**Hand-over after the customer visit: folding car and dinosaur**

The customer is a toy brand that sells through gift and toy shops and has everything made under contract. It wants a toy racing car that a child of four or older folds by hand into a dinosaur and back. Its shoppers like two toys in one, but they return toys that flop open or shed pieces.

What it needs:

- 100,000 a year.
- As a car, it fits the brand's window box: at most 165 mm long, 110 mm wide and 80 mm high. At most 180 g.
- It rolls freely when pushed and clears the floor by at least 4 mm, for rug edges.
- Nothing comes off during folding. No fold needs more than 10 N from a finger.
- A child lifts the car by its roof, and it must stay shut.
- The dinosaur stands by itself on a table, and each pose holds without a hand.
- No batteries; the brand doesn't sell them in this range.
- Indoor play, with drops and rough handling.

The brand's laboratory tests to the toy safety standards and gave us its forces, each held for ten seconds:

- 133 N pressed on the roof of the car.
- 70 N pulled on each wheel along its axle, and on limbs, wings and head in any direction, in both forms.

Nothing may come off or break.

Price: at most US$3.20 packed, leaving our factory, without tooling. The brand would rather lose decoration than go over.

Our side: we are a moulded-toy factory. A mould may have two side slides at most. The line works with hand screwdrivers and small bench presses, and nobody there can adjust joints one by one.

---

## What the forces ask

Three cases size the toy.

- **Pressing.** If all 133 N lands over one axle, each of its wheels takes 67 N.
- **Pulling.** 70 N on the far end of a limb bends that limb's pivot.
- **Lifting by the roof.** The rest of the car, about 1.4 N, hangs some 60 mm behind the front hinge. That is 0.08 N m trying to open it.

ABS yields at 40 to 45 MPa under a short load, so I compare hand sums with that.

## Which part of the car becomes which part of the animal

The canopy is the head. It rides on a neck folded back inside the body. The side pods are hind legs and carry the rear wheels; two small blocks are forelimbs and carry the front wheels. The tail hangs behind the body with the rear wing on it. The front wing folds under the chest.

| Choice | Taken | Alternative | Why it loses |
|---|---|---|---|
| Head | canopy itself, 70 mm long | separate head inside the body | at the 110 mm width limit the 29 mm body could grow to about 42 mm and hold it, but the canopy still needs a place to go, and the extra shells cost money |
| Wheels | a steel pin in each limb | axles right across | the axles would sweep through the body as the limbs swing |
| Holding poses | acetal springs in notches | tight screws | friction depends on each screw's torque, and nobody adjusts joints |
| Hip | 5 mm steel axle | plastic posts | see below |
| Tyres | one-piece PP | soft tyre on a core | a third moulding for each wheel, against the price |

The price also rules out a pull-back motor. Colour is moulded in, and only the arms and hubs are sprayed.

## Limbs that also carry wheels

Each arm turns on a post moulded on the body, 8 mm thick and stepping down to 5.6 mm. The tyre's draft makes its inner edge the largest, so the floor pushes there, 14.1 mm outside the post's root. 67 N × 14.1 mm = 945 N mm; over 52 mm³ that is 18 MPa. A 70 N pull on the arm's far corner, 25 mm from the axis, gives 34 MPa.

The same post at the hip would fail. The foot's tip lies 55 mm from the axis, so 70 N makes 3,850 N mm, or 74 MPa. One steel axle, 5 × 54 mm, therefore runs from leg to leg through the body. It sees 3,850 / 12.3 = 313 MPa. Cold-drawn C10C can yield near 300 MPa, so a stronger wire or a thicker axle is needed before release. The leg's sleeve, 9.6 mm outside, would see about 49 MPa alone, so three ribs back it; the stress with them is still to be worked out.

The axle is pressed home on the floor of a blind bore in the left leg. That floor sets the play, so nobody has to.

Each wheel turns on a 2.5 mm pin, pressed home in the same way, with 0.6 mm of end play. Under 67 N the pin sees 67 × 6 / 1.53 = 263 MPa at the bearing's inner end.

## Holding each pose

Springs press on notches or ramps. The head and limbs click every 30°, the neck every 40°. The click torques below are estimates still to be tested.

| Joint | Swing | Must hold, N m | Click gives, N m |
|---|---|---|---|
| Neck, shut | 80° | 0.08, lifted by the roof | 0.08, plus the catch |
| Head, level | 120° | 0.005 (0.17 N × 30 mm) | 0.02 |
| Hips, upright | 90° | 0.03 for both (1 N × 30 mm) | 0.1 each |
| Shoulders, on all fours | 90° | under 0.001 | 0.04 each |
| Tail, out | 90° | 0.005 (0.17 N × 30 mm) | 0.16 |

The neck's click has no margin when the car is lifted. A springy finger on the belly therefore hooks over one of the spikes on the neck. At an estimated 6 N, 69 mm from the hinge, it adds 0.41 N m. It needs no extra piece.

The shoulders need little because the 30° click puts the front axle almost under its pivot, 0.9 mm off.

On all fours, the dinosaur stands on the pods' front faces and the front wheels. For the upright pose the hips click at 60° and the child rears the body, so that it rests on a talon under each foot and on the rear wheels. The tail stays just clear of the floor behind.

## Hinges along the middle

Neck and front wing are tongues 14 mm wide between two cheeks of the belly, on 3 mm pins. Head and jaw use 9.4 mm tongues and 2.5 mm pins. The tail's cheeks straddle two lugs of the body.

One acetal spring serves both head and jaw, and two of the head's screws clamp it. The flanks that push its two arms toward their roots are flattened to 45° and 25°, so that they don't lock like pawls.

The rear wing has a notch 21 mm wide that takes the engine cover when the tail swings out.

## Materials and making

At 100,000 a year, moulds pay for every shell.

| Pieces | Material | Process | What it asks of the shape |
|---|---|---|---|
| Body, belly, neck, head, legs, tail, wings | ABS, red or green | injection moulding | walls near 1.6 mm, draft from 0.6°, two slides at most |
| Arms, hubs | ABS | injection moulding, silver spray | bearing faces masked |
| Tyres | black PP | injection moulding | ribs instead of a thick core |
| Springs and leaves | acetal | injection moulding | open shapes, no slides |
| Pins, hip axle | steel C10C | cold heading, knurling, nickel | plain shank, one head |
| 18 tapping screws | steel | bought | cored bosses |

Plain moulded bores are the bearings. There is no wiring.

## Putting it together

1. Slide the two hinge leaves into the belly and pin on the front wing.
2. Join the neck halves with solvent and two screws, and pin the neck to the belly.
3. Lower the body over it and drive four screws from below.
4. Build the head and pin it to the neck through the canopy's side holes.
5. Build the tail with its spring and wing, and pin it on.
6. Build each pod with its rear wheel while an anvil can back the leg. Press the hip axle home through wells in the pods.
7. Glue the caps over the head's pin; fit the arms, then the front wheels.

Pressed pins and glued caps mean that the toy isn't meant to be repaired.

## Check against the brief

| Target | Verdict |
|---|---|
| 165 × 110 × 80 mm | met: about 149 × 97 × 69 mm |
| 180 g | 160 g estimated; to be weighed |
| 4 mm floor clearance | met: 5 mm, at the tail's tip |
| Rolls freely | to be tested |
| Nothing comes off in folding | to be tested over repeated folds; each turns on a fixed pin, post or axle, but pressed pins could work loose |
| 10 N per fold | to be tested; the neck is the stiffest, about 7 N at the roof's rear |
| Stays shut when lifted | to be tested; about 0.49 N m against 0.08 |
| Stands and holds its poses | to be tested |
| No batteries | met |
| Drops and rough play | to be tested |
| 133 N on the roof | post 18 MPa, wheel pin 263 MPa; whole toy to be tested |
| 70 N on wheels, along the axle | to be tested; it rests on the knurls' grip |
| 70 N on limbs and wings | **missed** at the front wing, whose tongue is at yield and whose blade is beyond it, at both wings' end plates, at the elbow spurs and at the hip axle, which is about at yield; the rest to be tested |
| 70 N on the head, any direction | **missed** when raised |
| US$3.20 | not costed; pieces, spraying, labour and packing must be added up before release |
| Two slides | to be counted for each piece with the mouldmaker |
| No adjusting | met: bore floors and springs set the play |
| Hand screwdrivers, small presses | press forces to be worked out; solvent and glue to be agreed with the line |

The raised head is the main weakness. I estimate that it yields at about 55 N sideways, at 35 N sideways on the snout, and at 16 N on the snout against the head's stop. A stronger neck needs a wider body and canopy, so the slim car has to go: neck, head hinge and stop must bear 70 N before the model that follows goes to the mouldmaker. Whether ABS is enough within the 110 mm limit has to be worked out, with the weight and price it adds.

Other weak spots:

- The front wing's tongue reaches an estimated 40 MPa when a wing tip is pulled rearward, and the jaw 44 MPa at its stop. Both are at yield. The wing's blade is beyond it when a tip is pulled up or down: 17 mm from the middle it sees 70 × 15.5 / 13.8 = 79 MPa. Before release, thicker walls must bring all three clearly below 40 MPa; how thick has to be worked out, and sink marks may follow. The model below still has the slim, weaker neck, head hinge and stop, and the thinner walls at the front wing's tongue and blade and at the jaw.
- A wheel pulled by one edge instead of along its axle bends its pin: 70 × 19 / 1.53 = 870 MPa. The laboratory must say whether it pulls so; if it does, pins and bosses must grow.
- A rear end plate pulled sideways at its lower edge sees 70 × 12 / 11 = 76 MPa, a front one pulled sideways at its upper edge 70 × 7 / 6.4 = 77 MPa, and an arm's elbow spur pulled up at its tip 70 × 9 / 3.1 = 203 MPa. The plates must be thicker, the spurs shorter and thicker, than in the model below.
- The canopy's thick rear corners may show slight sink marks; if the first mouldings do, the corners must be cored.

design.py (build123d, millimetres) builds the pieces and their assembly, and ends with product, the parts list, where each made piece names the folder of its shop programs. Its other words: bodies: what moves as one, the first standing still; joins: how the copies of a body hold; joints: a tree, each at 0 in the pose drawn; stops: copies that meet at the end of a range; followers: pushed along until they touch; rolls: how it runs on the floor; order: each copy with the way it comes from, and how far; show: about six seconds of the product at work; along: threaded on before the wire is fixed; bends: pressed aside as the other moves; limbs: a latch, tab or flap that bends as part of its piece; carries: the load of its use; yearly: how many are made in a year; spec: the ratings, loads, sizes and flows of such a product; drives: what moves each axis. Part 1 of 3:

FILE: design.py
"""A toy racing car that is folded by hand into a dinosaur.

x runs rearward from the tip of the front wing, z up from the floor; every axis lies along y.
Sided pieces are drawn on the left (-y), where "out" is the distance from the car's middle.
Outlines are lists of corners (a, b) or (a, b, radius).
"""
import functools
import math

from build123d import *


# ---- Moulding
WALL = 1.6
DRAFT = 1
RIB_DRAFT = 0.6
RIB = 1.2
GAP = 0.3  # between shells that move
SEAM = 0.15  # between shells that are fixed to each other
LEAD_IN = 0.4  # chamfer of posts, and of bores that a pin or post enters
FAR = 200  # reach of a cut that runs right through
LEFT, RIGHT = HANDS = (-1, 1)

# ---- Axes (x, z) and their ranges
FRONT_AXLE, REAR_AXLE = (39, 17), (102.5, 19)
HIP, HIP_RANGE = (104.5, 43.5), 90
HEAD, HEAD_RANGE = (91.5, 60), 120
TAIL, TAIL_RANGE = (114.4, 51.5), 90
SHOULDER, SHOULDER_RANGE = (44.3, 28), 90
NECK, NECK_RANGE = (25.5, 32), 80
BIB, BIB_RANGE = (18.9, 20.4), 90  # hinge of the front wing
JAW, JAW_RANGE = (37, -7.2), 30  # along and above the deck

# ---- Screws: pan-head tapping screws 2.3 x 8, flanged tapping screws 2.6 x 8
SCREW_D, SCREW_L, SCREW_HEAD_D, SCREW_HEAD_H = 2.3, 8, 4.4, 1.9
PILOT_D, PILOT_L, CLEAR_D, BOSS_D = 1.95, 7.5, 2.6, 4.4  # the pilot is drafted from this mouth
DEEP_PILOT_L = 13  # cores out a tall boss
WELL_D, WELL_WALL, SEAT = 4.9, 1, 1.5
PIVOT_SCREW_D, PIVOT_PILOT_D, PIVOT_PITCH = 2.6, 2.2, 1.1
PIVOT_HEAD_D, PIVOT_HEAD_H, FLANGE_D, FLANGE_H = 4.6, 2.2, 7, 0.6

# ---- Steel pins and their holes
PIN_D, PIN_HEAD_D, PIN_HEAD_H, PIN_POINT = 2.5, 4, 0.8, 0.4
HINGE_PIN_L, TAIL_PIN_L, WHEEL_PIN_L = 14.5, 26, 16
NOSE_PIN_D, NOSE_PIN_HEAD_D, NOSE_PIN_L = 3, 4.5, 20.5  # of neck and front wing
HIP_AXLE_D, HIP_AXLE_HEAD_D, HIP_AXLE_HEAD_H, HIP_AXLE_L = 5, 6, 1.5, 54
HINGE_KNURL, NOSE_KNURL, TAIL_KNURL, WHEEL_KNURL, HIP_KNURL = 2, 2.8, 3.8, 7, 8.5  # lengths
KNURL_GRIP, FREE_D, NOSE_FREE_D = 0.04, 2.8, 3.2  # a hole that holds a knurl is so much under the shank; bores that turn on the pins
TANG, CHEEK_IN, CHEEK_OUT = 4.7, 4.9, 7.2  # forks of head and jaw: half the tongue, and the cheeks beside it
NOSE_TANG, NOSE_CHEEK_IN, NOSE_CHEEK_OUT = 7, 7.15, 10.25  # the same for neck and front wing

# ---- Clicks of the five hinges: the nose of an acetal spring presses on a drum about the pin
DRUM_DEPTH, DRUM_PRELOAD, DRUM_FLANK, DRUM_NOSE_W, DRUM_NOSE_H, DRUM_HALF = 0.4, 0.3, 55, 0.4, 0.95, 2.6
BIB_DRUM_R, NECK_DRUM_R, HEAD_DRUM_R, JAW_DRUM_R, TAIL_DRUM_R = 5, 4.5, 4, 3.3, 8.7
BIB_CLICK, NECK_CLICK, HEAD_CLICK, JAW_CLICK, TAIL_CLICK = 0, 180, 150, 90, 270  # the direction in which each spring lies
HEAD_FLANK, JAW_FLANK = 45, 25  # the flanks that push the head spring's leaf and prong toward their roots are flatter, so that neither locks like a pawl
NECK_STEP, BIB_DRUM_HALF = 40, 4
BRIDGE_HALF, BRIDGE_SPAN, BRIDGE_W, BRIDGE_T, BRIDGE_FOOT, BRIDGE_NOSE_L = 11.1, 18, 7, 1, 0.4, 3.2  # the hinge leaf, across the nose
HEAD_SPRING_T, HEAD_SPRING_HALF, JAW_PRONG_T, JAW_PRONG_HALF, JAW_PRONG_ROOT, PRONG_SLOT = 1.6, 4.5, 1, 1.8, 28.5, 1
JAW_PRONG_END = 0.9  # behind the jaw's pin

# ---- Body
BODY_HALF, BODY_REAR, BODY_EDGE_R = 14.5, 111, 2.5
DECK_AT, DECK_SLOPE = (36, 44), 7.5
NOSE_FOOT, NOSE_BROW, NOSE_R = (12.3, 0), (16, 39.2), 6.5
NOSE_BLEND_X, NOSE_BLEND_R = 31, 40
NOSE_TIP, NOSE_FULL_X = (11, 12.2), 28  # the plan narrows to this (x, half width)
NOSE_RIM_Z, BELLY_Z, RUMP = 20.7, 6, (111, 24)
NOSE_NOTCH_HALF, NOSE_NOTCH_Z = 7.4, 26  # takes the front wing's tongue
BELLY = [(20.8, 13.2), (55, BELLY_Z, 30), (95, BELLY_Z, 10), RUMP]  # behind the pods
COCKPIT_FRONT, COCKPIT_REAR, COCKPIT_HALF = 32, 97.5, 10.6
COCKPIT = [(COCKPIT_FRONT, 5.6, 3), (38, COCKPIT_HALF, 6), (COCKPIT_REAR, COCKPIT_HALF, 1)]
SIDE_LEAN = 15  # of canopy and fairing
FAIRING_FRONT, FAIRING_RIM_Z = 97.7, 53.2
FAIRING = [(96, 6.4, 65.8, 0.9), (104, 6, 63.9, 0.9), (112.4, 4.9, 60.2, 0.8), (117, 3.4, 57.4, 0.6), (119.6, 1.8, 55.2, 0.3)]  # x, half width and height of the shoulder, crown
LEDGE_PLAN, LEDGE_H = [(62.4, 11.2), (68.6, 10.1), (75.2, 8.2)], 1  # round the fairing's foot, along the deck
RAMP_FROM, RAIL_FROM, RAIL_TO, RAIL_W, RAIL_H = 55, 70, 85, 1.3, 0.7
FIN, FIN_IN = [(101, 50), (101, 52.4), (109.6, 56.2, 1), (110.5, 55), (110.5, 50)], 11.3
LUG_R, LUG_IN, LUG_OUT = 3, 6.3, 9.3
SHELF_END, SHELF_Z, SHELF_T = 123.2, 53.5, 1.4  # under the fairing's tip, it fills the front of the rear wing's notch
TOE_X, TOE_Y, TOE_Z = (13.2, 17), (8.7, 10.1), (21.2, 22.4)  # the belly's two toes locate the nose
BODY_SCREWS = [(32.8, 9, 27.5), (99.3, 7.5, 36)]  # x, out, z of the seat
FRAME_RIBS, FRAME_RIB_PITCH, FRAME_RIB_IN = 6, 3, 10.8  # behind each shoulder
LAP = (34, 55)  # from, to: here the belly's rim passes outside those ribs and ties the sills together

# ---- Click joints of shoulders and hips, as distances out and radii
LIMB_IN, TRACK, ACCESS_D = BODY_HALF + GAP, 16.9, 6.5
PIVOT_PLAY, END_PLAY = 0.22, 0.05  # the click leaf takes up the end play
POST_D, POST_TIP_D, POST_CONE, POST_END, POST_ROOT_R = 8, 5.6, (19.5, 23.5), 27, 0.3  # each arm turns on a stepped post of the body
SLEEVE_D, SLEEVE_TIP_D, ARM_IN = 11.2, 8.6, BODY_HALF + 0.7  # the arm's rim stays clear of the body when the arm tilts in its play
HIP_AXLE_END, HIP_SLEEVE_D = 28, 9.6  # the axle is pressed home in the left leg; its head holds the right one
CLICK_STEP, CLICK_DEPTH, CLICK_PRELOAD, CLICK_FLANK = 30, 0.3, 0.45, 1.2  # a nose stands deeper than its notch by the preload
NOSE_TOP_W, NOSE_L = 0.6, 1.6
LEAF_TOP, LEAF_PLAY = 2.05, 0.3
SHOULDER_CLICK_R, SHOULDER_LEAF = 7.8, (4.2, 0.8, 13.2, 14.1, 10.6)  # the leaf: width, thickness, from and to of its foot, eye
HIP_CLICK_R, HIP_LEAF = 8.5, (8, 1, 16, 18.2, 8.4)
STOP_H = 2.1
SHOULDER_LUG, ARM_STOP = (2.5, 4.2, 7, 14), (10.5, 13.5, 4)  # lugs: from and to beside the axis, and under it; stops: from, to, thickness
HIP_LUG, LEG_STOP = (-1.8, 1.8, 17.2, 24.5), (19.2, 24, 3.2)

# ---- Belly
BELLY_HALF, BELLY_RIM, LIP_T = 12.7, 3, 2
CHEST_X, CHEST_TOP = 22.5, 16.3  # the folded front wing's keel stops on it
CHEEK_LOWER = [(16.2, TOE_Z[0]), (16.25, 17, 2.8), (21.1, 17), (21.3, 12)]
CHEEK = [*CHEEK_LOWER, (31.7, 12), (31.5, 28.6), (30, 28.6), (29.2, 39.6, 4), (17.75, 37.6, 4.4), (16.25, TOE_Z[1])]
CATCH_SPIKE, CATCH_REACH, CATCH_RAMP = 4, 2.4, 3  # a finger's barb lies on this spike of the neck, so far from its apex, and holds the canopy shut
CATCH_X, CATCH_ROOT_Z, CATCH_T, CATCH_HALF, CATCH_BEND = 94.6, 10.5, (2.6, 1.8), 3, 4  # thickness at root and tip; it bends by this angle

# ---- Neck: throat point, nape point, half width and squareness of each section
NECK_ROWS = [((35.5, 25.4), (33.5, 15.8), 4.2, 0), ((43, 27), (43, 13), 7.8, 0), ((53, 29), (54, 11.8), 9.5, 0), ((65, 30.5), (70, 13.8), 9.3, 0),
             ((76, 34), (86, 21.8), 8.3, 0.1), ((81, 40.5), (94, 34.5), 6.7, 0.5), ((82.7, 47.5), (94, 45.5), 4.8, 1),
             ((85.4, 54.5), (92.7, 52.8), 4.6, 1), ((88.7, 61.2), (94.5, 58.8), 4.4, 1)]
NECK_ROOT = [(22.6, 30.6), (26.4, 24.6, 6), (29.6, 14.6, 5), (41, 14.6), (41, 25), (35.8, 26.8), (33, 32.6, 6), (27, 35.2)]
NECK_ROOT_HOLLOW = [(27, 30), (31.3, 16.8, 2.8), (38.8, 16.8), (38.8, 23.4), (34.2, 25), (31.4, 30.6), (28, 32)]
NECK_ROOT_HALF, NECK_ROOT_WALL = 5.1, 2.2
NECK_HUB_R, NECK_EYE_R, NECK_LEAN, NECK_STOP_HALVES = 4, 3.5, 4, (4.4, 2.6, 3)
NECK_SCREWS, NECK_PEG, PEG_D, PEG_PLAY = [(53, 20.3), (81.5, 28.6)], (68, 22.3), 2.4, 0.2
SPIKES = [((59, 11.5), -85), ((68, 13), -77), ((77, 16.3), -65), ((85.3, 21), -52), ((91, 27.5), -20), ((93.8, 35.5), -8)]  # root, direction
SPIKE_H, SPIKE_W, SPIKE_T = 3.6, 7, 1.1

# ---- Canopy, along and above the deck
CANOPY_WALL, CANOPY_REAR_X = 1.7, 97.3
SKIRT, SKIRT_T = [(-6.3, 9.6, 8.5), (24, 13, 60), (66, 13)], 1.2
BONNET = [(-1.4, 6.2, 0.9, 0.3), (1.5, 6.3, 3.8, 0.4), (5, 6.5, 6, 0.5), (10, 6.9, 8, 0.5), (17.5, 7.5, 9.8, 0.5), (25, 8, 10.6, 0.5), (32, 8.2, 10.7, 0.5)]
CABIN = [(12, 8.5, 13.2, 0.9), (42, 8.3, 14.3, 0.9), (68, 8.4, 13.5, 0.9)]
SCOOP = [(49.8, 7.4, 15.6, 0.7), (58, 7.6, 14.9, 0.7), (68, 7.8, 13.7, 0.8)]
SCREEN_FOOT, SCREEN_SLOPE = 16, 40
SCREEN, SCREEN_DEPTH = (17.8, 21.9, 7.2), 0.35  # from and to along the slope, half width
STRIPE_HALF, STRIPE_H, STRIPE_FROM, STRIPE_TO = 4.3, 0.4, 0, 25.5
WINDOW = [(22.5, 4.2), (49.6, 4, 3.5), (51, 12, 1), (33.4, 12.4, 1)]
EYE, EYE_DEPTH = [(26.2, 6.2), (36.2, 6), (40.6, 11.2), (33.3, 11.4)], 0.7
FRAME_W, FRAME_H = 0.9, 0.4
GILL, GILL_DEPTH = [(7.2, 2.4), (8.4, 2.4), (11, 6), (9.8, 6)], 0.25
HATCH, HATCH_FLOOR = (51.3, 60.8, 3), 14.7  # from, to, half width
LATCH, LATCH_TOP, LATCH_RECESS, LATCH_FLOOR = (45, 48.4, 4.2), 15.6, (43.9, 49.5, 5.3), 14.4
CAP_D, CAP_SEAT, CAP_T, CAP_BAR, CAP_DISH = 7.2, 10.9, 1.5, 1.2, 0.5
CAP_HOLE_D, CAP_PLAY, CAP_STEM_L = 4.6, 0.15, 2.4
HEAD_SCREWS, HEAD_SEAT = [13, 25, 42.3], -SEAT  # the rear two also clamp the head spring
SADDLE_IN, SADDLE_DROP, SADDLE_WRAP = 5.2, 5.5, 55  # behind each eye of the skull: distance out, reach below the pin, angle round the eye

# ---- Skull and jaw, along and above the deck
SKULL_FRONT, SKULL_REAR, SKULL_HALF, SKULL_R = 0.3, 33, 10.1, 7
PALATE, PALATE_END, EYE_R, WEB_FRONT = -3.6, 45.9, 3.3, 12
JAW_FRONT, JAW_REAR, JAW_HALF, JAW_RIM = 1.8, 33, 9.6, -7
JAW_CHIN, JAW_THROAT, JAW_EDGE_R, JAW_LUG_T = -11.3, -14, 3, 2.5
JAW_RIB_FRONT, JAW_RIB_T, JAW_HEEL = 9, 1.8, 5.5
TOOTH_L, TOOTH_TIP, TOOTH_PITCH, TOOTH_COUNT, FANG_OUT = 3.8, 0.95, 5.6, 4, 2.6
UPPER_TOOTH_FROM, LOWER_TOOTH_FROM = 9.5, 12.3

# ---- Tail and rear wing
TAIL_TOP, TAIL_TIP = 47, 5
TAIL_ROOT = [(111.5, 14.2), (116.5, 20), (131, 20), (137, 15.5)]
TAIL_END = [(112.5, 1.2), (113.5, 2.4), (116.8, 2.4), (118.5, 1.2)]
TAIL_SWELL = 0.09  # halfway down, it is this share of its length fuller than a straight taper
TAIL_CHEEK_IN, TAIL_CHEEK_OUT = LUG_OUT + GAP, 13.6
TAIL_SPIKES, TAIL_SPIKE_H, TAIL_SPIKE_T = [36, 27, 18, 9], 7.5, 1.8
SPRING_T, SPRING_HALF, PRONG_W = 1.6, 9.1, 5  # the click spring under the hinge
SPRING_TOP = TAIL[1] - (TAIL_DRUM_R - DRUM_DEPTH - DRUM_PRELOAD + DRUM_NOSE_H)
SPRING_TIP, SPRING_ROOT, SPRING_SCREW, SPRING_END = 113.5, 125.4, 130, 132.8
WING_SCREW, EAR_D, EAR_H = (133, 18), 8, 5
WING_TOP, WING_FRONT = 60.4, 117.6
WING_LINE = [(WING_FRONT, 54), (127.5, WING_TOP, 14), (141.5, WING_TOP, 2), (147.2, 68)]
WING_PLAN = [(WING_FRONT, 20), (126, 27.5, 2), (126, 38), (148.5, 38)]
WING_HALF, PLATE_T = 39, 1.8
REAR_PLATE = [(126.2, 46.5, 1), (149, 47, 1), (148.8, 68.8, 1.2), (125.6, 64.6, 1)]
NOTCH_HALF, NOTCH_END, NOTCH_FLOOR, NOTCH_RIB_H, SPAR_HALF = 10.6, 133.3, 53.5, 2.5, 24

# ---- Front wing
BIB_HALF, BIB_UNDER, BIB_PARTING = 33.4, 18.5, BIB[1]
BIB_SECTION = [(0, 19.6), (0.1, 20.4), (2.8, 22.2), (14, NOSE_RIM_Z), (15.8, NOSE_RIM_Z), (15.8, BIB_UNDER), (9, BIB_UNDER)]
FRONT_PLATE = [(-0.4, 19.4, 0.5), (15.2, 17.6, 0.6), (17, 28.5, 0.8), (5, 29.1, 0.8)]
KNUCKLE_R = CHEST_X - BIB[0]
KEEL_SLOPE, RELIEF_R = (5, 12), 3.8  # the slope's from and to; the blade keeps so far from the pin beside the knuckle
TONGUE, TONGUE_POCKET = [(9, 21), (14.9, NOSE_NOTCH_Z - GAP), (16.4, NOSE_NOTCH_Z - GAP)], (9.8, 15)
BLEND_FOOT, BLEND_TOP = (3.5, 12.9, 17, 20.7), (9.5, 12.7, 6.5, 22.8)  # from the blade up to the tongue: from, to, half width, height
GUSSET, GUSSET_T = [(6, 20.5), (10.5, 25, 12), (14.2, 27.3), (14.4, 20.5)], 2

# ---- Forelimb
ARM = [(25.8, 11.5, 2), (51, 11.5, 2), (51, 38.6, 4.5), (26.3, 33.6, 5)]
ARM_MID, ARM_OUT, ARM_EDGE_R = 19.5, 25.5, 1.5
CLAWS, CLAW_D, CLAW_L, CLAW_TAPER = [(32.3, 40), (42, 42.3)], 4.4, 6.5, 3  # x, top
SPUR_Z, SPUR_END, SPUR_D = 30.5, 60, 2
SPUR_WEB, SPUR_WEB_T = (4.2, 1.5), 2  # inboard of the spur: width at root and tip

# ---- Hind leg
POD_OUT, POD_EDGE_R = 43, 1
POD_OUTER = [(64.4, 17.4, 2), (109.4, 17.4, 2), (109.4, 50.4, 2.8), (64.4, 47.8, 2.8)]
POD_INNER = [(62, 17, 2), (111.3, 17, 2), (111.3, 50.9, 2.8), (62, 48.1, 2.8)]
ARCH_R, POD_SEAM_Z, KNEE_SEAM = 20, 30, (79.3, 84.5)  # the seam across the top: x outside, x inside
TOE_GROOVE_Z, GROOVE_W, GROOVE_DEPTH = 34.5, 1, 0.5
ACCESS_FLOOR = 31
TALON, TALON_T = [(62.5, 18.5), (62.5, 6, 1.5), (69, 7.8, 4), (80, 18.5)], 3  # under the foot: the upright dinosaur stands on it
LEG_T, LEG_SCREWS, LEG_BOSS, LEG_PEG, LEG_PEG_D = 2, [(72, 40.5), (85.5, 41.5)], 32, (72, 23.5), 2.9
LOBE_R, LOBE_FRONT, SPINE_T = 7, (86, 37), 1.9

# ---- Wheels: tyre and hub diameter; depths from the hub's face
FRONT_WHEEL, REAR_WHEEL = (34, 25), (38, 29)
HUB_FACE, TYRE_W, TYRE_PROUD, TYRE_EDGE_R, TREAD_T = 47.6, 20, 1, 1.6, 1.9
HUB_RIM, HUB_STEP, HUB_DISH, HUB_CENTRE = 0.77, 0.68, 2, 0.22  # of the hub's radius; the dish in mm
SPOKES, SPOKE_W, SPOKE_FORK, SPOKE_SPREAD, SPOKE_TOP, RIVETS, RIVET_D = 10, 0.9, 0.44, 10, 0.9, 20, 0.9
HUB_DEEP, HUB_T, HUB_PLAY = 4, 1.4, 0.12
HOOKS, HOOK_W, HOOK_T, HOOK_SLOT, LEDGE, BARB, BARB_L = 4, 4, 1.1, 1, 8.5, 0.55, 1.8  # the hub hooks through the tyre's web
HOOK_PLAY, HOOK_WINDOW = 0.25, 3.6  # with the hub off, a driver reaches the shoulder's screw through a window
BEARING_FROM, BEARING_TO, BEARING_D, WHEEL_PLAY = 5, 13, 5.8, 0.3
TYRE_RIBS, TYRE_RIB_END = 8, 12.5
AXLE_BOSS_D, AXLE_ROOT_D = 6, 8
AXLE_BOSS_END, WHEEL_PIN_SEAT = HUB_FACE - BEARING_TO - WHEEL_PLAY, HUB_FACE - BEARING_FROM + WHEEL_PLAY
AXLE_FLOOR = WHEEL_PIN_SEAT - WHEEL_PIN_L  # a pin that is pressed home on this floor leaves the wheel its end play


# ---- Helpers
def tan(degrees):
    return math.tan(math.radians(degrees))


def polar(centre, radius, degrees):
    return centre[0] + radius * math.cos(math.radians(degrees)), centre[1] + radius * math.sin(math.radians(degrees))


def swung(point, pivot, degrees):
    """The point turned about the pivot; positive lifts what lies behind the pivot."""
    dx, dz = point[0] - pivot[0], point[1] - pivot[1]
    return polar(pivot, math.hypot(dx, dz), math.degrees(math.atan2(dz, dx)) + degrees)


def deck_z(x):
    return DECK_AT[1] + (x - DECK_AT[0]) * tan(DECK_SLOPE)


def to_deck(point):
    """(x, z) of the car as distances along and above the deck."""
    return swung((point[0] - DECK_AT[0], point[1] - DECK_AT[1]), (0, 0), -DECK_SLOPE)


def from_deck(point):
    return swung((point[0] + DECK_AT[0], point[1] + DECK_AT[1]), DECK_AT, DECK_SLOPE)


def side(out):
    """Sketch plane (x, z) at this distance to the left of the middle."""
    return Plane.XZ.offset(out)


def level(z):
    return Plane.XY.offset(z)


def both_sides(half):
    """A symmetric plan from the corners of one side."""
    return [*half, *[(c[0], -c[1], *c[2:]) for c in reversed(half)]]


def outline(corners, plane=Plane.XY, inset=0, eyes=()):
    """The face inside these corners, or inset from them, with a round eye at each (centre, radius)."""
    clockwise = sum(a[0] * b[1] - a[1] * b[0] for a, b in zip(corners, [*corners[1:], corners[0]])) < 0
    with BuildSketch(plane) as face:
        Polygon(*[c[:2] for c in corners[::-1 if clockwise else 1]], align=None)
        if inset:
            offset(amount=-inset, kind=Kind.INTERSECTION)
        for corner in (c for c in corners if len(c) > 2 and c[2] > inset + 0.2):
            fillet(face.vertices().sort_by_distance((*corner[:2], 0))[0], corner[2] - inset)
        for centre, radius in eyes:
            with Locations(centre):
                Circle(radius)
    return face.sketch


def box_corners(a0, a1, b0, b1):
    return [(a0, b0), (a1, b0), (a1, b1), (a0, b1)]


def across(corners, start, end, eyes=()):
    """A side outline extruded between two distances out."""
    with BuildPart() as prism:
        extrude(outline(corners, side(start), eyes=eyes), amount=end - start, dir=(0, -1, 0))
    return prism.part


def pillar(plane, at, d, length, taper=RIB_DRAFT):
    """A round boss or core pin that is d across on the plane and narrows along its length."""
    root = Plane(plane.from_local_coords(at), x_dir=plane.x_dir.rotate(Axis((0, 0, 0), plane.z_dir), 33), z_dir=plane.z_dir * length)
    with BuildPart(root) as pin:
        stand = (Align.CENTER, Align.CENTER, Align.MIN)
        if taper:
            Cone(d / 2, d / 2 - abs(length) * tan(taper), abs(length), align=stand)
        else:
            Cylinder(d / 2, abs(length), align=stand)
    return pin.part


def post(plane, at, d, length):
    """A round boss or core pin that is d across at its end on the plane and widens toward its root."""
    return pillar(plane.offset(length), at, d + 2 * abs(length) * tan(RIB_DRAFT), -length)


def cone(at, d, end_d, start, end):
    """A cone along y, from d across at the start."""
    return pillar(side(start), at, d, end - start, taper=math.degrees(math.atan((d - end_d) / 2 / abs(end - start))))


def bore(at, d, start, end):
    """A plain cylinder along y."""
    return pillar(side(start), at, d, end - start, taper=0)


def lead_in(at, d, out, way):
    """The chamfer of a bore along y whose mouth lies at this distance out, and which runs that way."""
    return pillar(side(out), at, d + 2 * LEAD_IN, way * (LEAD_IN + 0.1), taper=45)


def fork_bore(at, outer, end, d=PIN_D):
    """The hole of a hinge pin, which enters the fork's outer face on the right and ends at this distance to the left."""
    return bore(at, d - KNURL_GRIP, -outer - 0.1, end) + lead_in(at, d - KNURL_GRIP, -outer - 0.1, 1)


def radial(centre, direction, points):
    """Side outline from points (away from the centre, across) that lie in this direction from it."""
    return [swung((centre[0] + away, centre[1] + aside), centre, direction) for away, aside in points]


def flank(tip, rise, way, slope=DRUM_FLANK):
    """A point on one flank of a spring's nose, so far from its tip."""
    return tip + rise, way * (DRUM_NOSE_W / 2 + rise / tan(slope))


def drum_nose(centre, radius, direction, deeper=0, slope=DRUM_FLANK):
    """Side outline of a notch in a drum, or, deeper by the preload, of the unbent spring's nose; its clockwise flank has this slope."""
    tip = radius - DRUM_DEPTH - deeper
    return radial(centre, direction, [flank(tip, 0, -1), flank(tip, 0, 1), flank(tip, DRUM_NOSE_H, 1), flank(tip, DRUM_NOSE_H, -1, slope)])


def drum_land(centre, radius, start, end):
    """Side outline of a drum's land between two clicks; at each, the nose rests on a ramp and presses the hinge against its stop."""
    tip = radius - DRUM_DEPTH
    return [centre, *radial(centre, start, [flank(tip, rise, 1) for rise in (-0.6, 1)]), polar(centre, 2 * radius, (start + end) / 2),
            *radial(centre, end, [flank(tip, rise, -1) for rise in (1, -0.6)])]


def click_section(top, width):
    """Section of a detent's nose or of a notch for it: flanks at 45 degrees under a flat at this height."""
    return [(-width / 2, top), (width / 2, top), (width / 2 + CLICK_FLANK, top - CLICK_FLANK), (-width / 2 - CLICK_FLANK, top - CLICK_FLANK)]


def cheek(corners, inner, outer, parting, eyes=()):
    """An upright plate with this side outline, thickest at the parting and drafted both ways from it."""
    low, high = min(c[1] for c in corners) - 4, max(c[1] for c in corners) + 4
    section = [(-y + way * abs(z - parting) * tan(RIB_DRAFT), z)
               for y, way, heights in ((outer, 1, (low, parting, high)), (inner, -1, (high, parting, low))) for z in heights]
    with BuildPart() as plate:
        add(across(corners, inner - 1, outer + 1, eyes))
        extrude(outline(section, Plane.YZ), amount=FAR, both=True, mode=Mode.INTERSECT)
    return plate.part


def hump(rows, foot, inset=0, edge=0.7):
    """A crowned body with leaning sides, lofted along x through (x, half width, shoulder height, crown)."""
    with BuildPart() as solid:
        for x, half, high, crown in rows:
            half, high = half - inset * (1 - tan(SIDE_LEAN) + 0.04), high - inset
            base = half + (high - foot) * tan(SIDE_LEAN)
            with BuildSketch(Plane.YZ.offset(x)) as section:
                with BuildLine():
                    Polyline((-half, high), (-base, foot), (base, foot), (half, high))
                    ThreePointArc((half, high), (0, high + crown), (-half, high))
                make_face()
                fillet(section.vertices().group_by(Axis.Y)[-1], max(edge - inset, 0.4))
        loft()
    return solid.part


def screw_well(plane, at, depth):
    """A tube and the hollow in it, for a screw whose head bears on the plane and whose shank points along its normal."""
    tube = post(plane.offset(SEAT), at, WELL_D + 2 * WELL_WALL, -depth - SEAT)
    return tube, [post(plane, at, WELL_D, -depth - 1), pillar(plane, at, CLEAR_D, SEAT, taper=0)]


# ---- Body and belly
def sill(lift=0):
    """Side outline of all that lies below the body's lower edge."""
    front = BELLY[0][0] + GAP
    edge = [(0, NOSE_RIM_Z), (front - 0.3, NOSE_RIM_Z, 1.5), (front, BELLY[0][1]), *BELLY[1:], (FAR, RUMP[1])]
    return [*[(c[0], c[1] + lift, *c[2:]) for c in edge], (FAR, -20), (0, -20)]


def body_side():
    return [NOSE_FOOT, (*NOSE_BROW, NOSE_R), (NOSE_BLEND_X, deck_z(NOSE_BLEND_X), NOSE_BLEND_R), (120, deck_z(120)), (120, 0)]


def body_plan(rear):
    return both_sides([NOSE_TIP, (NOSE_FULL_X, BODY_HALF, 60), (rear, BODY_HALF)])


def fairing(inset=0):
    """The engine cover behind the canopy, or the hollow in it."""
    rows = FAIRING[:-1] if inset else FAIRING
    with BuildPart() as cover:
        add(hump(rows, FAIRING_RIM_Z - 3.2 - inset, inset))
        split(bisect_by=Plane((FAIRING_FRONT + inset, 0, FAIRING_RIM_Z), z_dir=(1, 0, -tan(DRAFT))))
    return cover.part


@functools.cache
def body_room(wall):
    """The hollow of the body behind a wall of this thickness."""
    with BuildPart() as room:
        extrude(outline(body_side(), side(0), wall), amount=FAR, both=True)
        add(fairing(wall))
        extrude(outline(body_plan(BODY_REAR), level(BELLY_Z - 2), wall - 0.05), amount=70, taper=RIB_DRAFT, mode=Mode.INTERSECT)
    return room.part


def stop_lug(at, lug):
    """A lug on the body's side, under an axis."""
    return across(box_corners(at[0] + lug[0], at[0] + lug[1], at[1] - lug[3], at[1] - lug[2]), BODY_HALF, BODY_HALF + STOP_H)


def shoulder_journal(play=0):
    """Two bearing lands, far apart, and the cone between them."""
    start, end = (out + play for out in POST_CONE)
    with BuildPart() as journal:
        add(post(side(start), SHOULDER, POST_D + play, BODY_HALF - start))
        add(cone(SHOULDER, POST_D + play, POST_TIP_D + play, start, end))
        add(pillar(side(end), SHOULDER, POST_TIP_D + play, POST_END - end))
    return journal.part


def shoulder_post():
    """The journal of an arm, with the two lugs that guide its click leaf and stop it."""
    with BuildPart() as journal:
        add(shoulder_journal())
        chamfer(journal.edges().sort_by(Axis.Y)[0], LEAD_IN / 2)
        add(cone(SHOULDER, POST_D + 2 * POST_ROOT_R, POST_D, BODY_HALF, BODY_HALF + 2 * POST_ROOT_R))
        lug = stop_lug(SHOULDER, SHOULDER_LUG)
        add([lug, mirror(lug, Plane.YZ.offset(SHOULDER[0]), mode=Mode.PRIVATE)])
    return journal.part


def lap_notch():
    """The gap in each sill that the belly's rim fills."""
    return across(sill(WALL + BELLY_RIM + SEAM), -FAR, FAR) & across(box_corners(LAP[0] - SEAM, LAP[1] + SEAM, 0, FAR), -FAR, FAR)


def frame_ribs():
    """Ribs behind the left shoulder, whose ends reach down inside the belly's rim."""
    with BuildPart() as ribs:
        with BuildSketch(level(BELLY_Z)):
            with Locations((SHOULDER[0], -FRAME_RIB_IN)):
                with GridLocations(FRAME_RIB_PITCH, 0, FRAME_RIBS, 1):
                    Rectangle(RIB, BODY_HALF - FRAME_RIB_IN, align=(Align.CENTER, Align.MAX))
        extrude(amount=45, taper=-RIB_DRAFT)
        add(body_room(WALL / 2), mode=Mode.INTERSECT)
        add(across(sill(WALL + 2 * GAP), -FAR, FAR), mode=Mode.SUBTRACT)
        add(lap_notch() & across(box_corners(0, FAR, 0, FAR), BODY_HALF - WALL - 2 * SEAM - 0.1, FAR), mode=Mode.SUBTRACT)
    return ribs.part


def leaf_rib():
    """A rib behind the nose's left wall, whose sloping end centres the front wing's hinge leaf and shuts it in."""
    x, foot = BIB[0] + bridge_seat(BIB_DRUM_R) - BRIDGE_T, CHEST_TOP + 1
    with BuildPart() as rib:
        extrude(outline(box_corners(x - RIB / 2, x + RIB / 2, -BODY_HALF, -BRIDGE_HALF - GAP), level(foot)), amount=30, taper=-RIB_DRAFT)
        split(bisect_by=Plane((x, -BRIDGE_HALF - GAP, foot + 1.5), z_dir=(0, -1, 1)))
        add(body_room(WALL / 2), mode=Mode.INTERSECT)
    return rib.part


def nose_notch():
    with BuildPart() as cut:
        extrude(outline(box_corners(0, BIB[0], -NOSE_NOTCH_HALF, NOSE_NOTCH_HALF), level(NOSE_NOTCH_Z)), amount=-NOSE_NOTCH_Z, taper=-DRAFT)
    return cut.part


def toe_notch(hand):
    return across(box_corners(0, TOE_X[1] + GAP, 0, TOE_Z[1] + GAP), hand * (TOE_Y[0] - SEAM), hand * (TOE_Y[1] + SEAM))


def hip_hole(hand):
    """The hip axle passes through each side wall here."""
    return bore(HIP, HIP_AXLE_D + PIVOT_PLAY, hand * (BODY_HALF - WALL - 1), hand * (BODY_HALF + 1))


def lip_notch():
    """The belly's lip passes under the rear wall here."""
    return across(box_corners(BODY_REAR - 2 * WALL, FAR, 0, RUMP[1]), -TANG - SEAM, TANG + SEAM)


def shelf_line(drop=0):
    """The upper face of the shelf behind the body, from the side."""
    return [(BODY_REAR - 1, TAIL[1] + LUG_R - drop), (TAIL[0] + 1, TAIL[1] + LUG_R - drop), (SHELF_END, SHELF_Z - drop)]


def tail_lug():
    """The left lug of the tail's hinge; its lower quarter is the drum of the tail's click."""
    land = drum_land(TAIL, TAIL_DRUM_R, TAIL_CLICK, TAIL_CLICK + TAIL_RANGE)
    front, top, _ = shelf_line(GAP)
    web = [(front[0], land[1][1] + 0.3), land[1], land[-1], (land[-1][0] - 0.3, SHELF_Z - GAP), top, front]
    with BuildPart() as lug:
        add(across(land, 0, FAR) & bore(TAIL, 2 * TAIL_DRUM_R, 0, FAR))
        add(across(web, 0, FAR))
        add(cheek(box_corners(BODY_REAR - 2, FAR, TAIL[1] - TAIL_DRUM_R, SHELF_Z), LUG_IN, LUG_OUT, SHELF_Z), mode=Mode.INTERSECT)
    return lug.part


def make_body():
    with BuildPart() as body:
        # nose and hull
        extrude(outline(body_side(), side(0)), amount=FAR, both=True)
        extrude(outline(body_plan(125)), amount=FAR, mode=Mode.INTERSECT)
        fillet([e for e in body.edges() if abs(e.center().Y) > NOSE_TIP[1] - 1 and e.center().X < 119 and e.center().Z > 5
                and len([f for f in body.faces() if e in f.edges() and abs(f.normal_at().Y) > 0.9]) == 1], BODY_EDGE_R)
        rear_wall = Plane((BODY_REAR, 0, TAIL[1]), z_dir=(-1, 0, tan(RIB_DRAFT)))
        split(bisect_by=rear_wall)
        # fairing, whose tip overhangs the tail's hinge
        add(fairing() - across(box_corners(BODY_REAR - 1, FAR, 0, FAIRING_RIM_Z), -FAR, FAR))
        add(ON_DECK * extrude(outline(both_sides(LEDGE_PLAN), level(-GAP)), amount=LEDGE_H + GAP, taper=SIDE_LEAN, mode=Mode.PRIVATE))
        shelf = [(BODY_REAR - 1, LUG_OUT), (SHELF_END - 1.1, LUG_OUT, 0.5), (SHELF_END - 1.1, SPRING_HALF - PRONG_W - GAP), (SHELF_END, 2.5)]
        add(across([*shelf_line(), *reversed(shelf_line(SHELF_T))], -FAR, FAR) & extrude(outline(both_sides(shelf)), amount=FAR, mode=Mode.PRIVATE))
        add(body_room(WALL), mode=Mode.SUBTRACT)
        add(split(fairing(WALL), rear_wall.offset(-0.01), Keep.BOTTOM, mode=Mode.PRIVATE), mode=Mode.SUBTRACT)
        add(across(sill(), -FAR, FAR), mode=Mode.SUBTRACT)
        add([nose_notch(), lip_notch(), lap_notch()], mode=Mode.SUBTRACT)
        extrude(outline(both_sides(COCKPIT), level(NECK[1])), amount=FAR, mode=Mode.SUBTRACT)
        with BuildPart(mode=Mode.PRIVATE) as left:
            add([shoulder_post(), frame_ribs(), leaf_rib(), stop_lug(HIP, HIP_LUG)])
            rail = [(RAIL_FROM, deck_z(RAIL_FROM) - BODY_EDGE_R - 0.2), (RAIL_TO, deck_z(RAIL_TO) - BODY_EDGE_R - 0.2),
                    (RAIL_TO, deck_z(RAIL_TO) + RAIL_H, 0.8), (RAIL_FROM, deck_z(RAIL_FROM) + RAIL_H, 0.8)]
            ramp = [(RAMP_FROM, deck_z(RAMP_FROM) - BODY_EDGE_R - 0.2), (RAIL_FROM - RAIL_W, deck_z(RAIL_FROM) - BODY_EDGE_R - 0.3),
                    (RAIL_FROM - RAIL_W, deck_z(RAIL_FROM) + RAIL_H / 2, 0.5), (RAMP_FROM, deck_z(RAMP_FROM) - BODY_EDGE_R + 0.3)]
            add([across(rib, BODY_HALF - RAIL_W, BODY_HALF) for rib in (ramp, rail)])
            add(across(FIN, FIN_IN, BODY_HALF) - body_room(WALL))
            add(tail_lug())
            for x, out, seat in BODY_SCREWS:
                add(post(level(seat + SEAT), (x, -out), BOSS_D, 25) & body_room(WALL / 2))
        add([left.part, mirror(left.part, Plane.XZ, mode=Mode.PRIVATE)])
        for hand in HANDS:
            for x, out, seat in BODY_SCREWS:
                add(pillar(level(seat + SEAT), (x, hand * out), PILOT_D, DEEP_PILOT_L) & body_room(WALL), mode=Mode.SUBTRACT)
            add(pillar(side(hand * POST_END), SHOULDER, PIVOT_PILOT_D, hand * (BODY_HALF - POST_END)), mode=Mode.SUBTRACT)
            add([hip_hole(hand), lead_in(HIP, HIP_AXLE_D + PIVOT_PLAY - 0.3, hand * BODY_HALF, -hand)], mode=Mode.SUBTRACT)
            add(toe_notch(hand), mode=Mode.SUBTRACT)
        add(bore(TAIL, FREE_D, -LUG_OUT - 1, LUG_OUT + 1), mode=Mode.SUBTRACT)
    return body.part


def belly_side(lift=0):
    """Side outline of all that lies above the belly's underside."""
    return [*[(c[0], c[1] + lift, *c[2:]) for c in BELLY], (RUMP[0], 60), (BELLY[0][0], 60)]


def spike(root, way):
    """Side outline of a spike on the nape: lower corner, apex, upper corner."""
    foot = polar(root, -1, way)
    return [polar(foot, SPIKE_W / 2, way - 90), (*polar(root, SPIKE_H, way), 0.7), polar(foot, SPIKE_W / 2, way + 90)]


def catch_barb():
    """The underside of the catch's barb, which lies on the upper flank of its spike: at the finger, and at the crest."""
    _, apex, corner = spike(*SPIKES[CATCH_SPIKE])
    slope = math.degrees(math.atan2(corner[1] - apex[1], corner[0] - apex[0]))
    return (CATCH_X, apex[1] + (CATCH_X - apex[0]) * tan(slope)), polar(apex, CATCH_REACH, slope)


def catch_shadow():
    """The room under the barb, which leaves a window in the belly's floor."""
    heel, crest = catch_barb()
    with BuildPart() as room:
        extrude(outline(box_corners(crest[0], CATCH_X, -CATCH_HALF, CATCH_HALF), level(crest[1])), amount=-crest[1], taper=-RIB_DRAFT)
        add(across([(0, 0), (FAR, 0), (FAR, heel[1]), heel, crest, (0, crest[1])], -FAR, FAR), mode=Mode.INTERSECT)
    return room.part


def canopy_catch():
    """A finger on the belly's floor, between the rear screws."""
    heel, crest = catch_barb()
    top = crest[1] + CATCH_RAMP
    finger = [(CATCH_X, 0), (CATCH_X + CATCH_T[0], 0), (CATCH_X + CATCH_T[0], CATCH_ROOT_Z - 2), (CATCH_X + CATCH_T[1], top, 0.5), (CATCH_X + GAP, top), crest, heel]
    return cheek(finger, -CATCH_HALF, CATCH_HALF, BELLY_Z)


def nose_fork(z):
    """The outer face of the belly's cheeks at this height."""
    return NOSE_CHEEK_OUT - (z - BELLY[0][1]) * tan(RIB_DRAFT)


def bridge_seat(radius):
    """How far from its pin a hinge leaf stands on the belly."""
    return radius - DRUM_DEPTH - DRUM_PRELOAD + DRUM_NOSE_H + BRIDGE_T + BRIDGE_FOOT


def bridge_windows():
    """Side outlines of the windows in the belly's cheeks that hold the two hinge leaves."""
    return [radial(at, way, box_corners(radius - DRUM_DEPTH - DRUM_PRELOAD - SEAM, bridge_seat(radius), -BRIDGE_W / 2 - 0.1, BRIDGE_W / 2 + 0.1))
            for at, radius, way in ((BIB, BIB_DRUM_R, BIB_CLICK), (NECK, NECK_DRUM_R, NECK_CLICK))]


def make_hinge_leaf():
    """Stands with a foot in each cheek of the belly, and presses its nose on the drum between them. It is drawn unbent."""
    face = BRIDGE_FOOT + BRIDGE_T
    arch = [(BRIDGE_SPAN / 2 - BRIDGE_FOOT, BRIDGE_FOOT), (BRIDGE_SPAN / 2, 0), (BRIDGE_HALF, 0), (BRIDGE_HALF, face, 0.4)]
    nose = [(aside, face + DRUM_NOSE_H - away) for away, aside in drum_nose((0, 0), DRUM_DEPTH, 0)]
    with BuildPart() as leaf:
        extrude(outline([*arch, *[(-c[0], *c[1:]) for c in reversed(arch)]], Plane.XZ), amount=BRIDGE_W / 2, both=True)
        extrude(outline(nose, Plane.YZ), amount=BRIDGE_NOSE_L / 2, both=True)
    return leaf.part


def make_belly():
    with BuildPart() as belly:
        # a tray that closes the body from below; at the lap, its rim is flush with the body's sides
        lap = [(LAP[0], BELLY_HALF), (LAP[0], BODY_HALF), (LAP[1], BODY_HALF), (LAP[1], BELLY_HALF)]
        plan = both_sides([(CHEST_X, BELLY_HALF - 0.7), (NOSE_FULL_X + 2, BELLY_HALF), *lap, (BODY_REAR - WALL - 0.3, BELLY_HALF)])
        extrude(outline(plan, level(BELLY_Z)), amount=30, taper=RIB_DRAFT)
        add(across(belly_side(WALL + BELLY_RIM), -FAR, FAR), mode=Mode.SUBTRACT)
        hollow = extrude(outline(plan, level(BELLY_Z + 30), RIB + 0.3), amount=-30, taper=RIB_DRAFT, mode=Mode.PRIVATE)
        cheek_feet = [across(box_corners(0, BODY_SCREWS[0][0], 0, FAR), hand * (NOSE_CHEEK_OUT - 1), hand * FAR) for hand in HANDS]
        add((hollow & across(belly_side(WALL * 1.1), -FAR, FAR)) - cheek_feet, mode=Mode.SUBTRACT)
        add(across(box_corners(0, CHEST_X + 4.5, CHEST_TOP, 30), -FAR, FAR), mode=Mode.SUBTRACT)
        wells = [screw_well(level(seat), (x, hand * out), seat - BELLY_Z) for x, out, seat in BODY_SCREWS for hand in HANDS]
        add([tube for tube, _ in wells])
        add(canopy_catch())
        add(catch_shadow(), mode=Mode.SUBTRACT)
        add(across(belly_side(), -FAR, FAR), mode=Mode.INTERSECT)
        # the rump's lip, on which the folded tail rests
        top = RUMP[1] - SEAM
        add(across([(BODY_REAR - 3.2, top - LIP_T), (tail_plan(top)[0][0], top - LIP_T), (tail_plan(top)[0][0], top), (BODY_REAR - 2.5, top)], -TANG, TANG))
        # the fork of neck and front wing, with the toes that locate the nose
        with BuildPart(mode=Mode.PRIVATE) as left:
            add(cheek(CHEEK, NOSE_CHEEK_IN, NOSE_CHEEK_OUT, BELLY[0][1]))
            add(across([BELLY[0], BELLY[1][:2], (BELLY[0][0], BELLY_Z)], -FAR, FAR), mode=Mode.SUBTRACT)
            toe = [(TOE_X[1], -TOE_Y[0]), (TOE_X[0], -TOE_Y[0], 0.6), (TOE_X[0], -TOE_Y[1], 0.6), (TOE_X[1], -TOE_Y[1])]
            extrude(outline(toe, level(TOE_Z[0])), amount=TOE_Z[1] - TOE_Z[0])
        add([left.part, mirror(left.part, Plane.XZ, mode=Mode.PRIVATE)])
        add([hole for _, holes in wells for hole in holes], mode=Mode.SUBTRACT)
        add([fork_bore(at, nose_fork(at[1]), NOSE_CHEEK_OUT + 1, NOSE_PIN_D) for at in (NECK, BIB)], mode=Mode.SUBTRACT)
        add([across(window, -NOSE_CHEEK_OUT - 0.5, NOSE_CHEEK_OUT + 0.5) for window in bridge_windows()], mode=Mode.SUBTRACT)
    return belly.part


# ---- Neck
@functools.cache
def neck_body(wall=0):
    """The left half of the neck, or the hollow behind a wall of this thickness; toward the head it grows square and its wall thicker."""
    past = 0.2 if wall > WALL / 2 else 0
    with BuildPart() as solid:
        for throat, nape, half, square in NECK_ROWS[:-1] if wall else NECK_ROWS:
            a, b = Vector(throat[0], past, throat[1]), Vector(nape[0], past, nape[1])
            thick = wall * (1 + square / 2)
            deep, wide = (a - b).length / 2 - thick, half - thick + past
            rise = 0.6 + 0.55 * square
            poles = [(deep, 0), (deep - wide * rise * tan(NECK_LEAN), wide * rise), (deep * (0.5 + 0.65 * square), wide * (1.6 - rise / 2))]
            with BuildSketch(Plane((a + b) / 2, x_dir=a - b, z_dir=Vector(0, 1, 0).cross(a - b))):
                with BuildLine():
                    Bezier(*[(-x, y) for x, y in poles], *reversed(poles))
                    Line((deep, 0), (-deep, 0))
                make_face()
        loft()
    return solid.part


def neck_root(wall=0):
    """The left half of the box section at the neck's foot, or the hollow behind a wall of this thickness."""
    with BuildPart() as root:
        extrude(outline(NECK_ROOT_HOLLOW if wall else NECK_ROOT, side(0)), amount=NECK_ROOT_HALF - wall, taper=DRAFT)
    return root.part


def neck_stops():
    """Side outlines of the pads that meet the cockpit's edge, the palate and the canopy's roof."""
    edge = [swung((COCKPIT_FRONT, deck_z(COCKPIT_FRONT) - down), NECK, -NECK_RANGE) for down in (WALL, 0)]
    palate = [from_deck((PALATE_END, PALATE + up)) for up in (0, WALL)]
    roof = [swung((CANOPY_REAR_X, z), HEAD, -HEAD_RANGE) for z in (HEAD[1] + 5, HEAD[1] + 6.5)]
    return [[*edge, (edge[1][0] + 1, edge[1][1] - 2.6), (edge[0][0] - 1.5, edge[0][1] - 1)],
            [*palate, (palate[1][0] + 3, palate[1][1] + 1), (palate[0][0] + 1.6, palate[0][1] - 2)],
            [*roof, (roof[1][0] - 1.8, roof[1][1] - 8), (roof[0][0] - 2.5, roof[0][1] - 1)]]


def neck_shell():
    with BuildPart() as shell:
        add([neck_body(), neck_root()])
        add([across(spike(root, way), 0, SPIKE_T) for root, way in SPIKES])
        add([across(pad, 0, half) for pad, half in zip(neck_stops(), NECK_STOP_HALVES)])
        add([neck_body(WALL), neck_root(NECK_ROOT_WALL) - post(side(0), NECK, 2 * NECK_DRUM_R + 0.1, NECK_ROOT_HALF)], mode=Mode.SUBTRACT)
        # the hub at its foot and the eye at its head, each with a notched drum
        add([pillar(side(0), NECK, 2 * NECK_HUB_R, NOSE_TANG + 0.1, taper=DRAFT), pillar(side(0), NECK, 2 * NECK_DRUM_R, DRUM_HALF)])
        add([pillar(side(0), HEAD, 2 * NECK_EYE_R, TANG, taper=DRAFT), pillar(side(0), HEAD, 2 * HEAD_DRUM_R, DRUM_HALF)])
        notches = [drum_nose(NECK, NECK_DRUM_R, NECK_CLICK - turn) for turn in range(0, NECK_RANGE + 1, NECK_STEP)]
        notches += [drum_nose(HEAD, HEAD_DRUM_R, HEAD_CLICK + DECK_SLOPE - turn, slope=HEAD_FLANK) for turn in range(0, HEAD_RANGE + 1, CLICK_STEP)]
        add([across(notch, 0, DRUM_HALF) for notch in notches], mode=Mode.SUBTRACT)
        add([post(side(NOSE_TANG + 0.1), NECK, NOSE_FREE_D, -NOSE_TANG - 1), post(side(TANG), HEAD, FREE_D, -TANG - 1)], mode=Mode.SUBTRACT)
    return shell.part


def make_neck_left():
    with BuildPart() as neck:
        add(neck_shell())
        for at in (*NECK_SCREWS, NECK_PEG):
            add(post(side(0), at, BOSS_D, 10) & neck_body(WALL / 2))
        add([pillar(side(0), at, PILOT_D, PILOT_L - 0.5) for at in NECK_SCREWS], mode=Mode.SUBTRACT)
        add(pillar(side(0), NECK_PEG, PEG_D + PEG_PLAY, PILOT_L - 0.5), mode=Mode.SUBTRACT)
    return neck.part


def make_neck_right():
    with BuildPart() as neck:
        add(neck_shell())
        wells = [screw_well(Plane((x, -SEAT, z), z_dir=(0, 1, 0)), (0, 0), 10) for x, z in NECK_SCREWS]
        add([tube & neck_body(WALL / 2) for tube, _ in wells])
        add([hole for _, holes in wells for hole in holes], mode=Mode.SUBTRACT)
        add(post(side(0), NECK_PEG, PEG_D + 0.8, 10) & neck_body(WALL / 2))
        add(pillar(side(0), NECK_PEG, PEG_D, -2.5, taper=2))
        mirror(about=Plane.XZ, mode=Mode.REPLACE)
    return neck.part

# ---- Head: these pieces are drawn on the deck
def screen_plane(inset=0):
    """The windscreen's plane; x runs up its slope."""
    return Plane((SCREEN_FOOT, 0, 0), x_dir=(1, 0, tan(SCREEN_SLOPE)), z_dir=(-tan(SCREEN_SLOPE), 0, 1)).offset(-inset)


def canopy_end():
    """The canopy's rear edge stands upright on the car."""
    return Plane((to_deck((CANOPY_REAR_X, deck_z(CANOPY_REAR_X)))[0], 0, 0), z_dir=(-1, 0, tan(DECK_SLOPE)))


@functools.cache
def canopy_body(inset=0):
    """Bonnet and cabin, or the hollow behind a wall of this thickness."""
    with BuildPart() as solid:
        add(hump(CABIN, -2 - inset, inset, edge=1.4))
        split(bisect_by=screen_plane(inset), keep=Keep.BOTTOM)
        add(hump(BONNET[1:] if inset else BONNET, -2.5 - inset, inset))
        if inset:
            split(bisect_by=Plane((BONNET[1][0] + inset / 3, 0, 0), z_dir=(1, 0, -tan(3))))
    return solid.part


def eye_saddle():
    """In the canopy's left rear corner, it backs the skull's eye and takes the push of the head's stop straight to the pin."""
    pivot, radius = to_deck(HEAD), EYE_R + SEAM
    front, low, mouth = polar(pivot, radius, SADDLE_WRAP)[0], pivot[1] - SADDLE_DROP, polar(pivot, radius, 2 * DRAFT)
    way_in = [(pivot[0], 0), (mouth[0] + mouth[1] * tan(2 * DRAFT), 0), mouth, pivot]
    with BuildPart() as saddle:
        extrude(outline(box_corners(front, SKIRT[-1][0], -SKIRT[-1][1], -SADDLE_IN), level(low)), amount=CABIN[-1][2] - low, taper=-DRAFT)
        add(across(way_in, 0, FAR, [(pivot, radius)]), mode=Mode.SUBTRACT)
        add(canopy_body(CANOPY_WALL / 2), mode=Mode.INTERSECT)
    return saddle.part


def make_canopy():
    pivot = to_deck(HEAD)
    with BuildPart() as canopy:
        extrude(outline(both_sides(SKIRT)), amount=SKIRT_T)
        fillet(canopy.faces().sort_by(Axis.Z)[-1].edges(), SKIRT_T / 2)
        add([canopy_body(), hump(SCOOP, 10)])
        # raised stripe on the bonnet
        stripe = hump([(x, half, high + STRIPE_H, crown) for x, half, high, crown in BONNET], -1)
        add(stripe & across(box_corners(STRIPE_FROM, STRIPE_TO, 0, FAR), -STRIPE_HALF, STRIPE_HALF))
        extrude(outline(box_corners(SCREEN[0], SCREEN[1], -SCREEN[2], SCREEN[2]), screen_plane(SCREEN_DEPTH)), amount=1, dir=(0, 0, 1), mode=Mode.SUBTRACT)
        # roof hatch and its latch
        extrude(outline(box_corners(HATCH[0], HATCH[1], -HATCH[2], HATCH[2]), level(HATCH_FLOOR)), amount=3, mode=Mode.SUBTRACT)
        extrude(outline(box_corners(LATCH_RECESS[0], LATCH_RECESS[1], -LATCH_RECESS[2], LATCH_RECESS[2]), level(LATCH_FLOOR)), amount=3, mode=Mode.SUBTRACT)
        add(across([(LATCH[0], 14), (LATCH[1], 14), (LATCH[1], LATCH_TOP, 1.2), (LATCH[0], LATCH_TOP, 1.2)], -LATCH[2], LATCH[2]))
        # window frames, the eyes in them, gills, and the seats of the fuel caps
        proud = hump(CABIN, -1, -FRAME_H, edge=1.4)
        for hand in HANDS:
            frame = outline(WINDOW, side(hand * 5), -FRAME_W) - outline(WINDOW, side(hand * 5))
            add(extrude(frame, amount=hand * 10, mode=Mode.PRIVATE) & proud)
            add(across(EYE, hand * 5, hand * 15) - hump(CABIN, -1, EYE_DEPTH, edge=1.4), mode=Mode.SUBTRACT)
            add(across(GILL, hand * 5, hand * 15) - hump(BONNET, -1, GILL_DEPTH), mode=Mode.SUBTRACT)
        add(bore(pivot, CAP_D, -CAP_SEAT, CAP_SEAT))
        add(canopy_body(CANOPY_WALL), mode=Mode.SUBTRACT)
        saddle = eye_saddle()
        add([saddle, mirror(saddle, Plane.XZ, mode=Mode.PRIVATE)])
        add(bore(pivot, CAP_HOLE_D, -FAR, FAR), mode=Mode.SUBTRACT)
        for x, foot in zip(HEAD_SCREWS, (0, HEAD_SPRING_T, HEAD_SPRING_T)):
            add(post(level(foot), (x, 0), BOSS_D, 15) & canopy_body(CANOPY_WALL / 2))
            add(pillar(level(foot), (x, 0), PILOT_D, DEEP_PILOT_L) & canopy_body(CANOPY_WALL - 0.1), mode=Mode.SUBTRACT)
        split(bisect_by=Plane.XY)
        split(bisect_by=canopy_end())
    return canopy.part


def make_fuel_cap():
    """Covers an end of the head's pin; z points outward from its seat."""
    with BuildPart() as cap:
        Cylinder(CAP_D / 2, CAP_T, align=(Align.CENTER, Align.CENTER, Align.MIN))
        fillet(cap.edges().sort_by(Axis.Z)[-1], 0.5)
        with BuildSketch(level(CAP_T)):
            Circle(CAP_D / 2 - 1)
            Rectangle(CAP_D, CAP_BAR, mode=Mode.SUBTRACT)
        extrude(amount=-CAP_DISH, mode=Mode.SUBTRACT)
        add(pillar(level(0), (0, 0), CAP_HOLE_D - CAP_PLAY, -CAP_STEM_L, taper=0))
        chamfer(cap.edges().sort_by(Axis.Z)[0], 0.3)
        add(pillar(level(-CAP_STEM_L), (0, 0), CAP_HOLE_D - 2.4, CAP_STEM_L, taper=2), mode=Mode.SUBTRACT)
    return cap.part


def teeth(front, half, first, count, root, tip):
    """Blunt teeth on a rim: a row on each side, and two in front."""
    row = [(first + k * TOOTH_PITCH, hand * (half - WALL / 2), 0) for k in range(count) for hand in HANDS]
    fangs = [(front + WALL / 2 + 0.1, hand * FANG_OUT / 1.3, 90) for hand in HANDS]
    with BuildPart() as set_of:
        for x, y, turn in row + fangs:
            for z, length, width in ((root, TOOTH_L - 0.6 * bool(turn), WALL - 0.2), (tip, TOOTH_TIP, TOOTH_TIP)):
                with BuildSketch(level(z)):
                    with Locations((x, y)):
                        RectangleRounded(length, width, 0.3, rotation=turn)
            loft()
    return set_of.part


def make_skull():
    pivot = to_deck(HEAD)
    plan = both_sides([(SKULL_FRONT, SKULL_HALF, SKULL_R), (SKULL_REAR, SKULL_HALF, 1)])
    with BuildPart() as skull:
        # upper lip and palate
        extrude(outline(plan, level(PALATE)), amount=-PALATE, taper=DRAFT)
        extrude(outline(plan, level(0), WALL), amount=PALATE + WALL, taper=DRAFT, mode=Mode.SUBTRACT)
        extrude(outline(box_corners(SKULL_REAR - 1, PALATE_END, -CHEEK_IN - 1, CHEEK_IN + 1), level(PALATE)), amount=WALL)
        add(teeth(SKULL_FRONT, SKULL_HALF, UPPER_TOOTH_FROM, TOOTH_COUNT, PALATE, JAW_RIM + GAP))
        # two webs run the skull's length, and end as the fork of the jaw below and the fork of the neck behind
        plate = [(WEB_FRONT, PALATE), (JAW[0] - EYE_R - 0.2, PALATE), polar(JAW, EYE_R, 183), polar(JAW, EYE_R, 320), (PALATE_END - 1.5, PALATE),
                 (PALATE_END, PALATE), polar(pivot, EYE_R, 305), polar(pivot, EYE_R, 105), (WEB_FRONT + 0.2, -GAP)]
        eyes = [(JAW, EYE_R), (pivot, EYE_R)]
        add([cheek(plate, CHEEK_IN, CHEEK_OUT, PALATE, eyes), cheek(plate, -CHEEK_OUT, -CHEEK_IN, PALATE, eyes)])
        add([fork_bore(at, CHEEK_OUT, CHEEK_OUT + 1) for at in (JAW, pivot)], mode=Mode.SUBTRACT)
        # a cross rib ties each screw's well to the webs
        for x in HEAD_SCREWS:
            tube, holes = screw_well(level(HEAD_SEAT), (x, 0), HEAD_SEAT - PALATE)
            extrude(outline(box_corners(x - RIB, x + RIB, -CHEEK_IN - 1, CHEEK_IN + 1), level(PALATE)), amount=-PALATE, taper=DRAFT)
            add(tube)
            add(holes, mode=Mode.SUBTRACT)
        # the jaw's prong passes through here
        half = JAW_PRONG_HALF + GAP
        extrude(outline(box_corners(JAW_PRONG_ROOT + GAP, JAW[0] + 1.5, -half, half), level(PALATE)), amount=-PALATE, taper=-DRAFT, mode=Mode.SUBTRACT)
    return skull.part


def head_spring_lines():
    """From the side: the underside of the head spring with its rising leaf, the leaf's tip, and the underside of the jaw's prong."""
    pivot, rise = to_deck(HEAD), HEAD_CLICK - 90
    face = HEAD_DRUM_R - DRUM_DEPTH - DRUM_PRELOAD + DRUM_NOSE_H
    _, end = flank(0, DRUM_NOSE_H, -1, HEAD_FLANK)
    tip = radial(pivot, HEAD_CLICK, [(face, end), (face + HEAD_SPRING_T, end)])
    under = [(HEAD_SCREWS[1] - 3.2, 0), (tip[0][0] - tip[0][1] / tan(rise), 0)]
    low = JAW[1] + JAW_DRUM_R - DRUM_DEPTH - DRUM_PRELOAD + DRUM_NOSE_H
    return under, tip, [(JAW_PRONG_ROOT, 0), (JAW_PRONG_ROOT + 0.5, 0), (JAW[0] - 1.1, low), (JAW[0] + JAW_PRONG_END, low)]
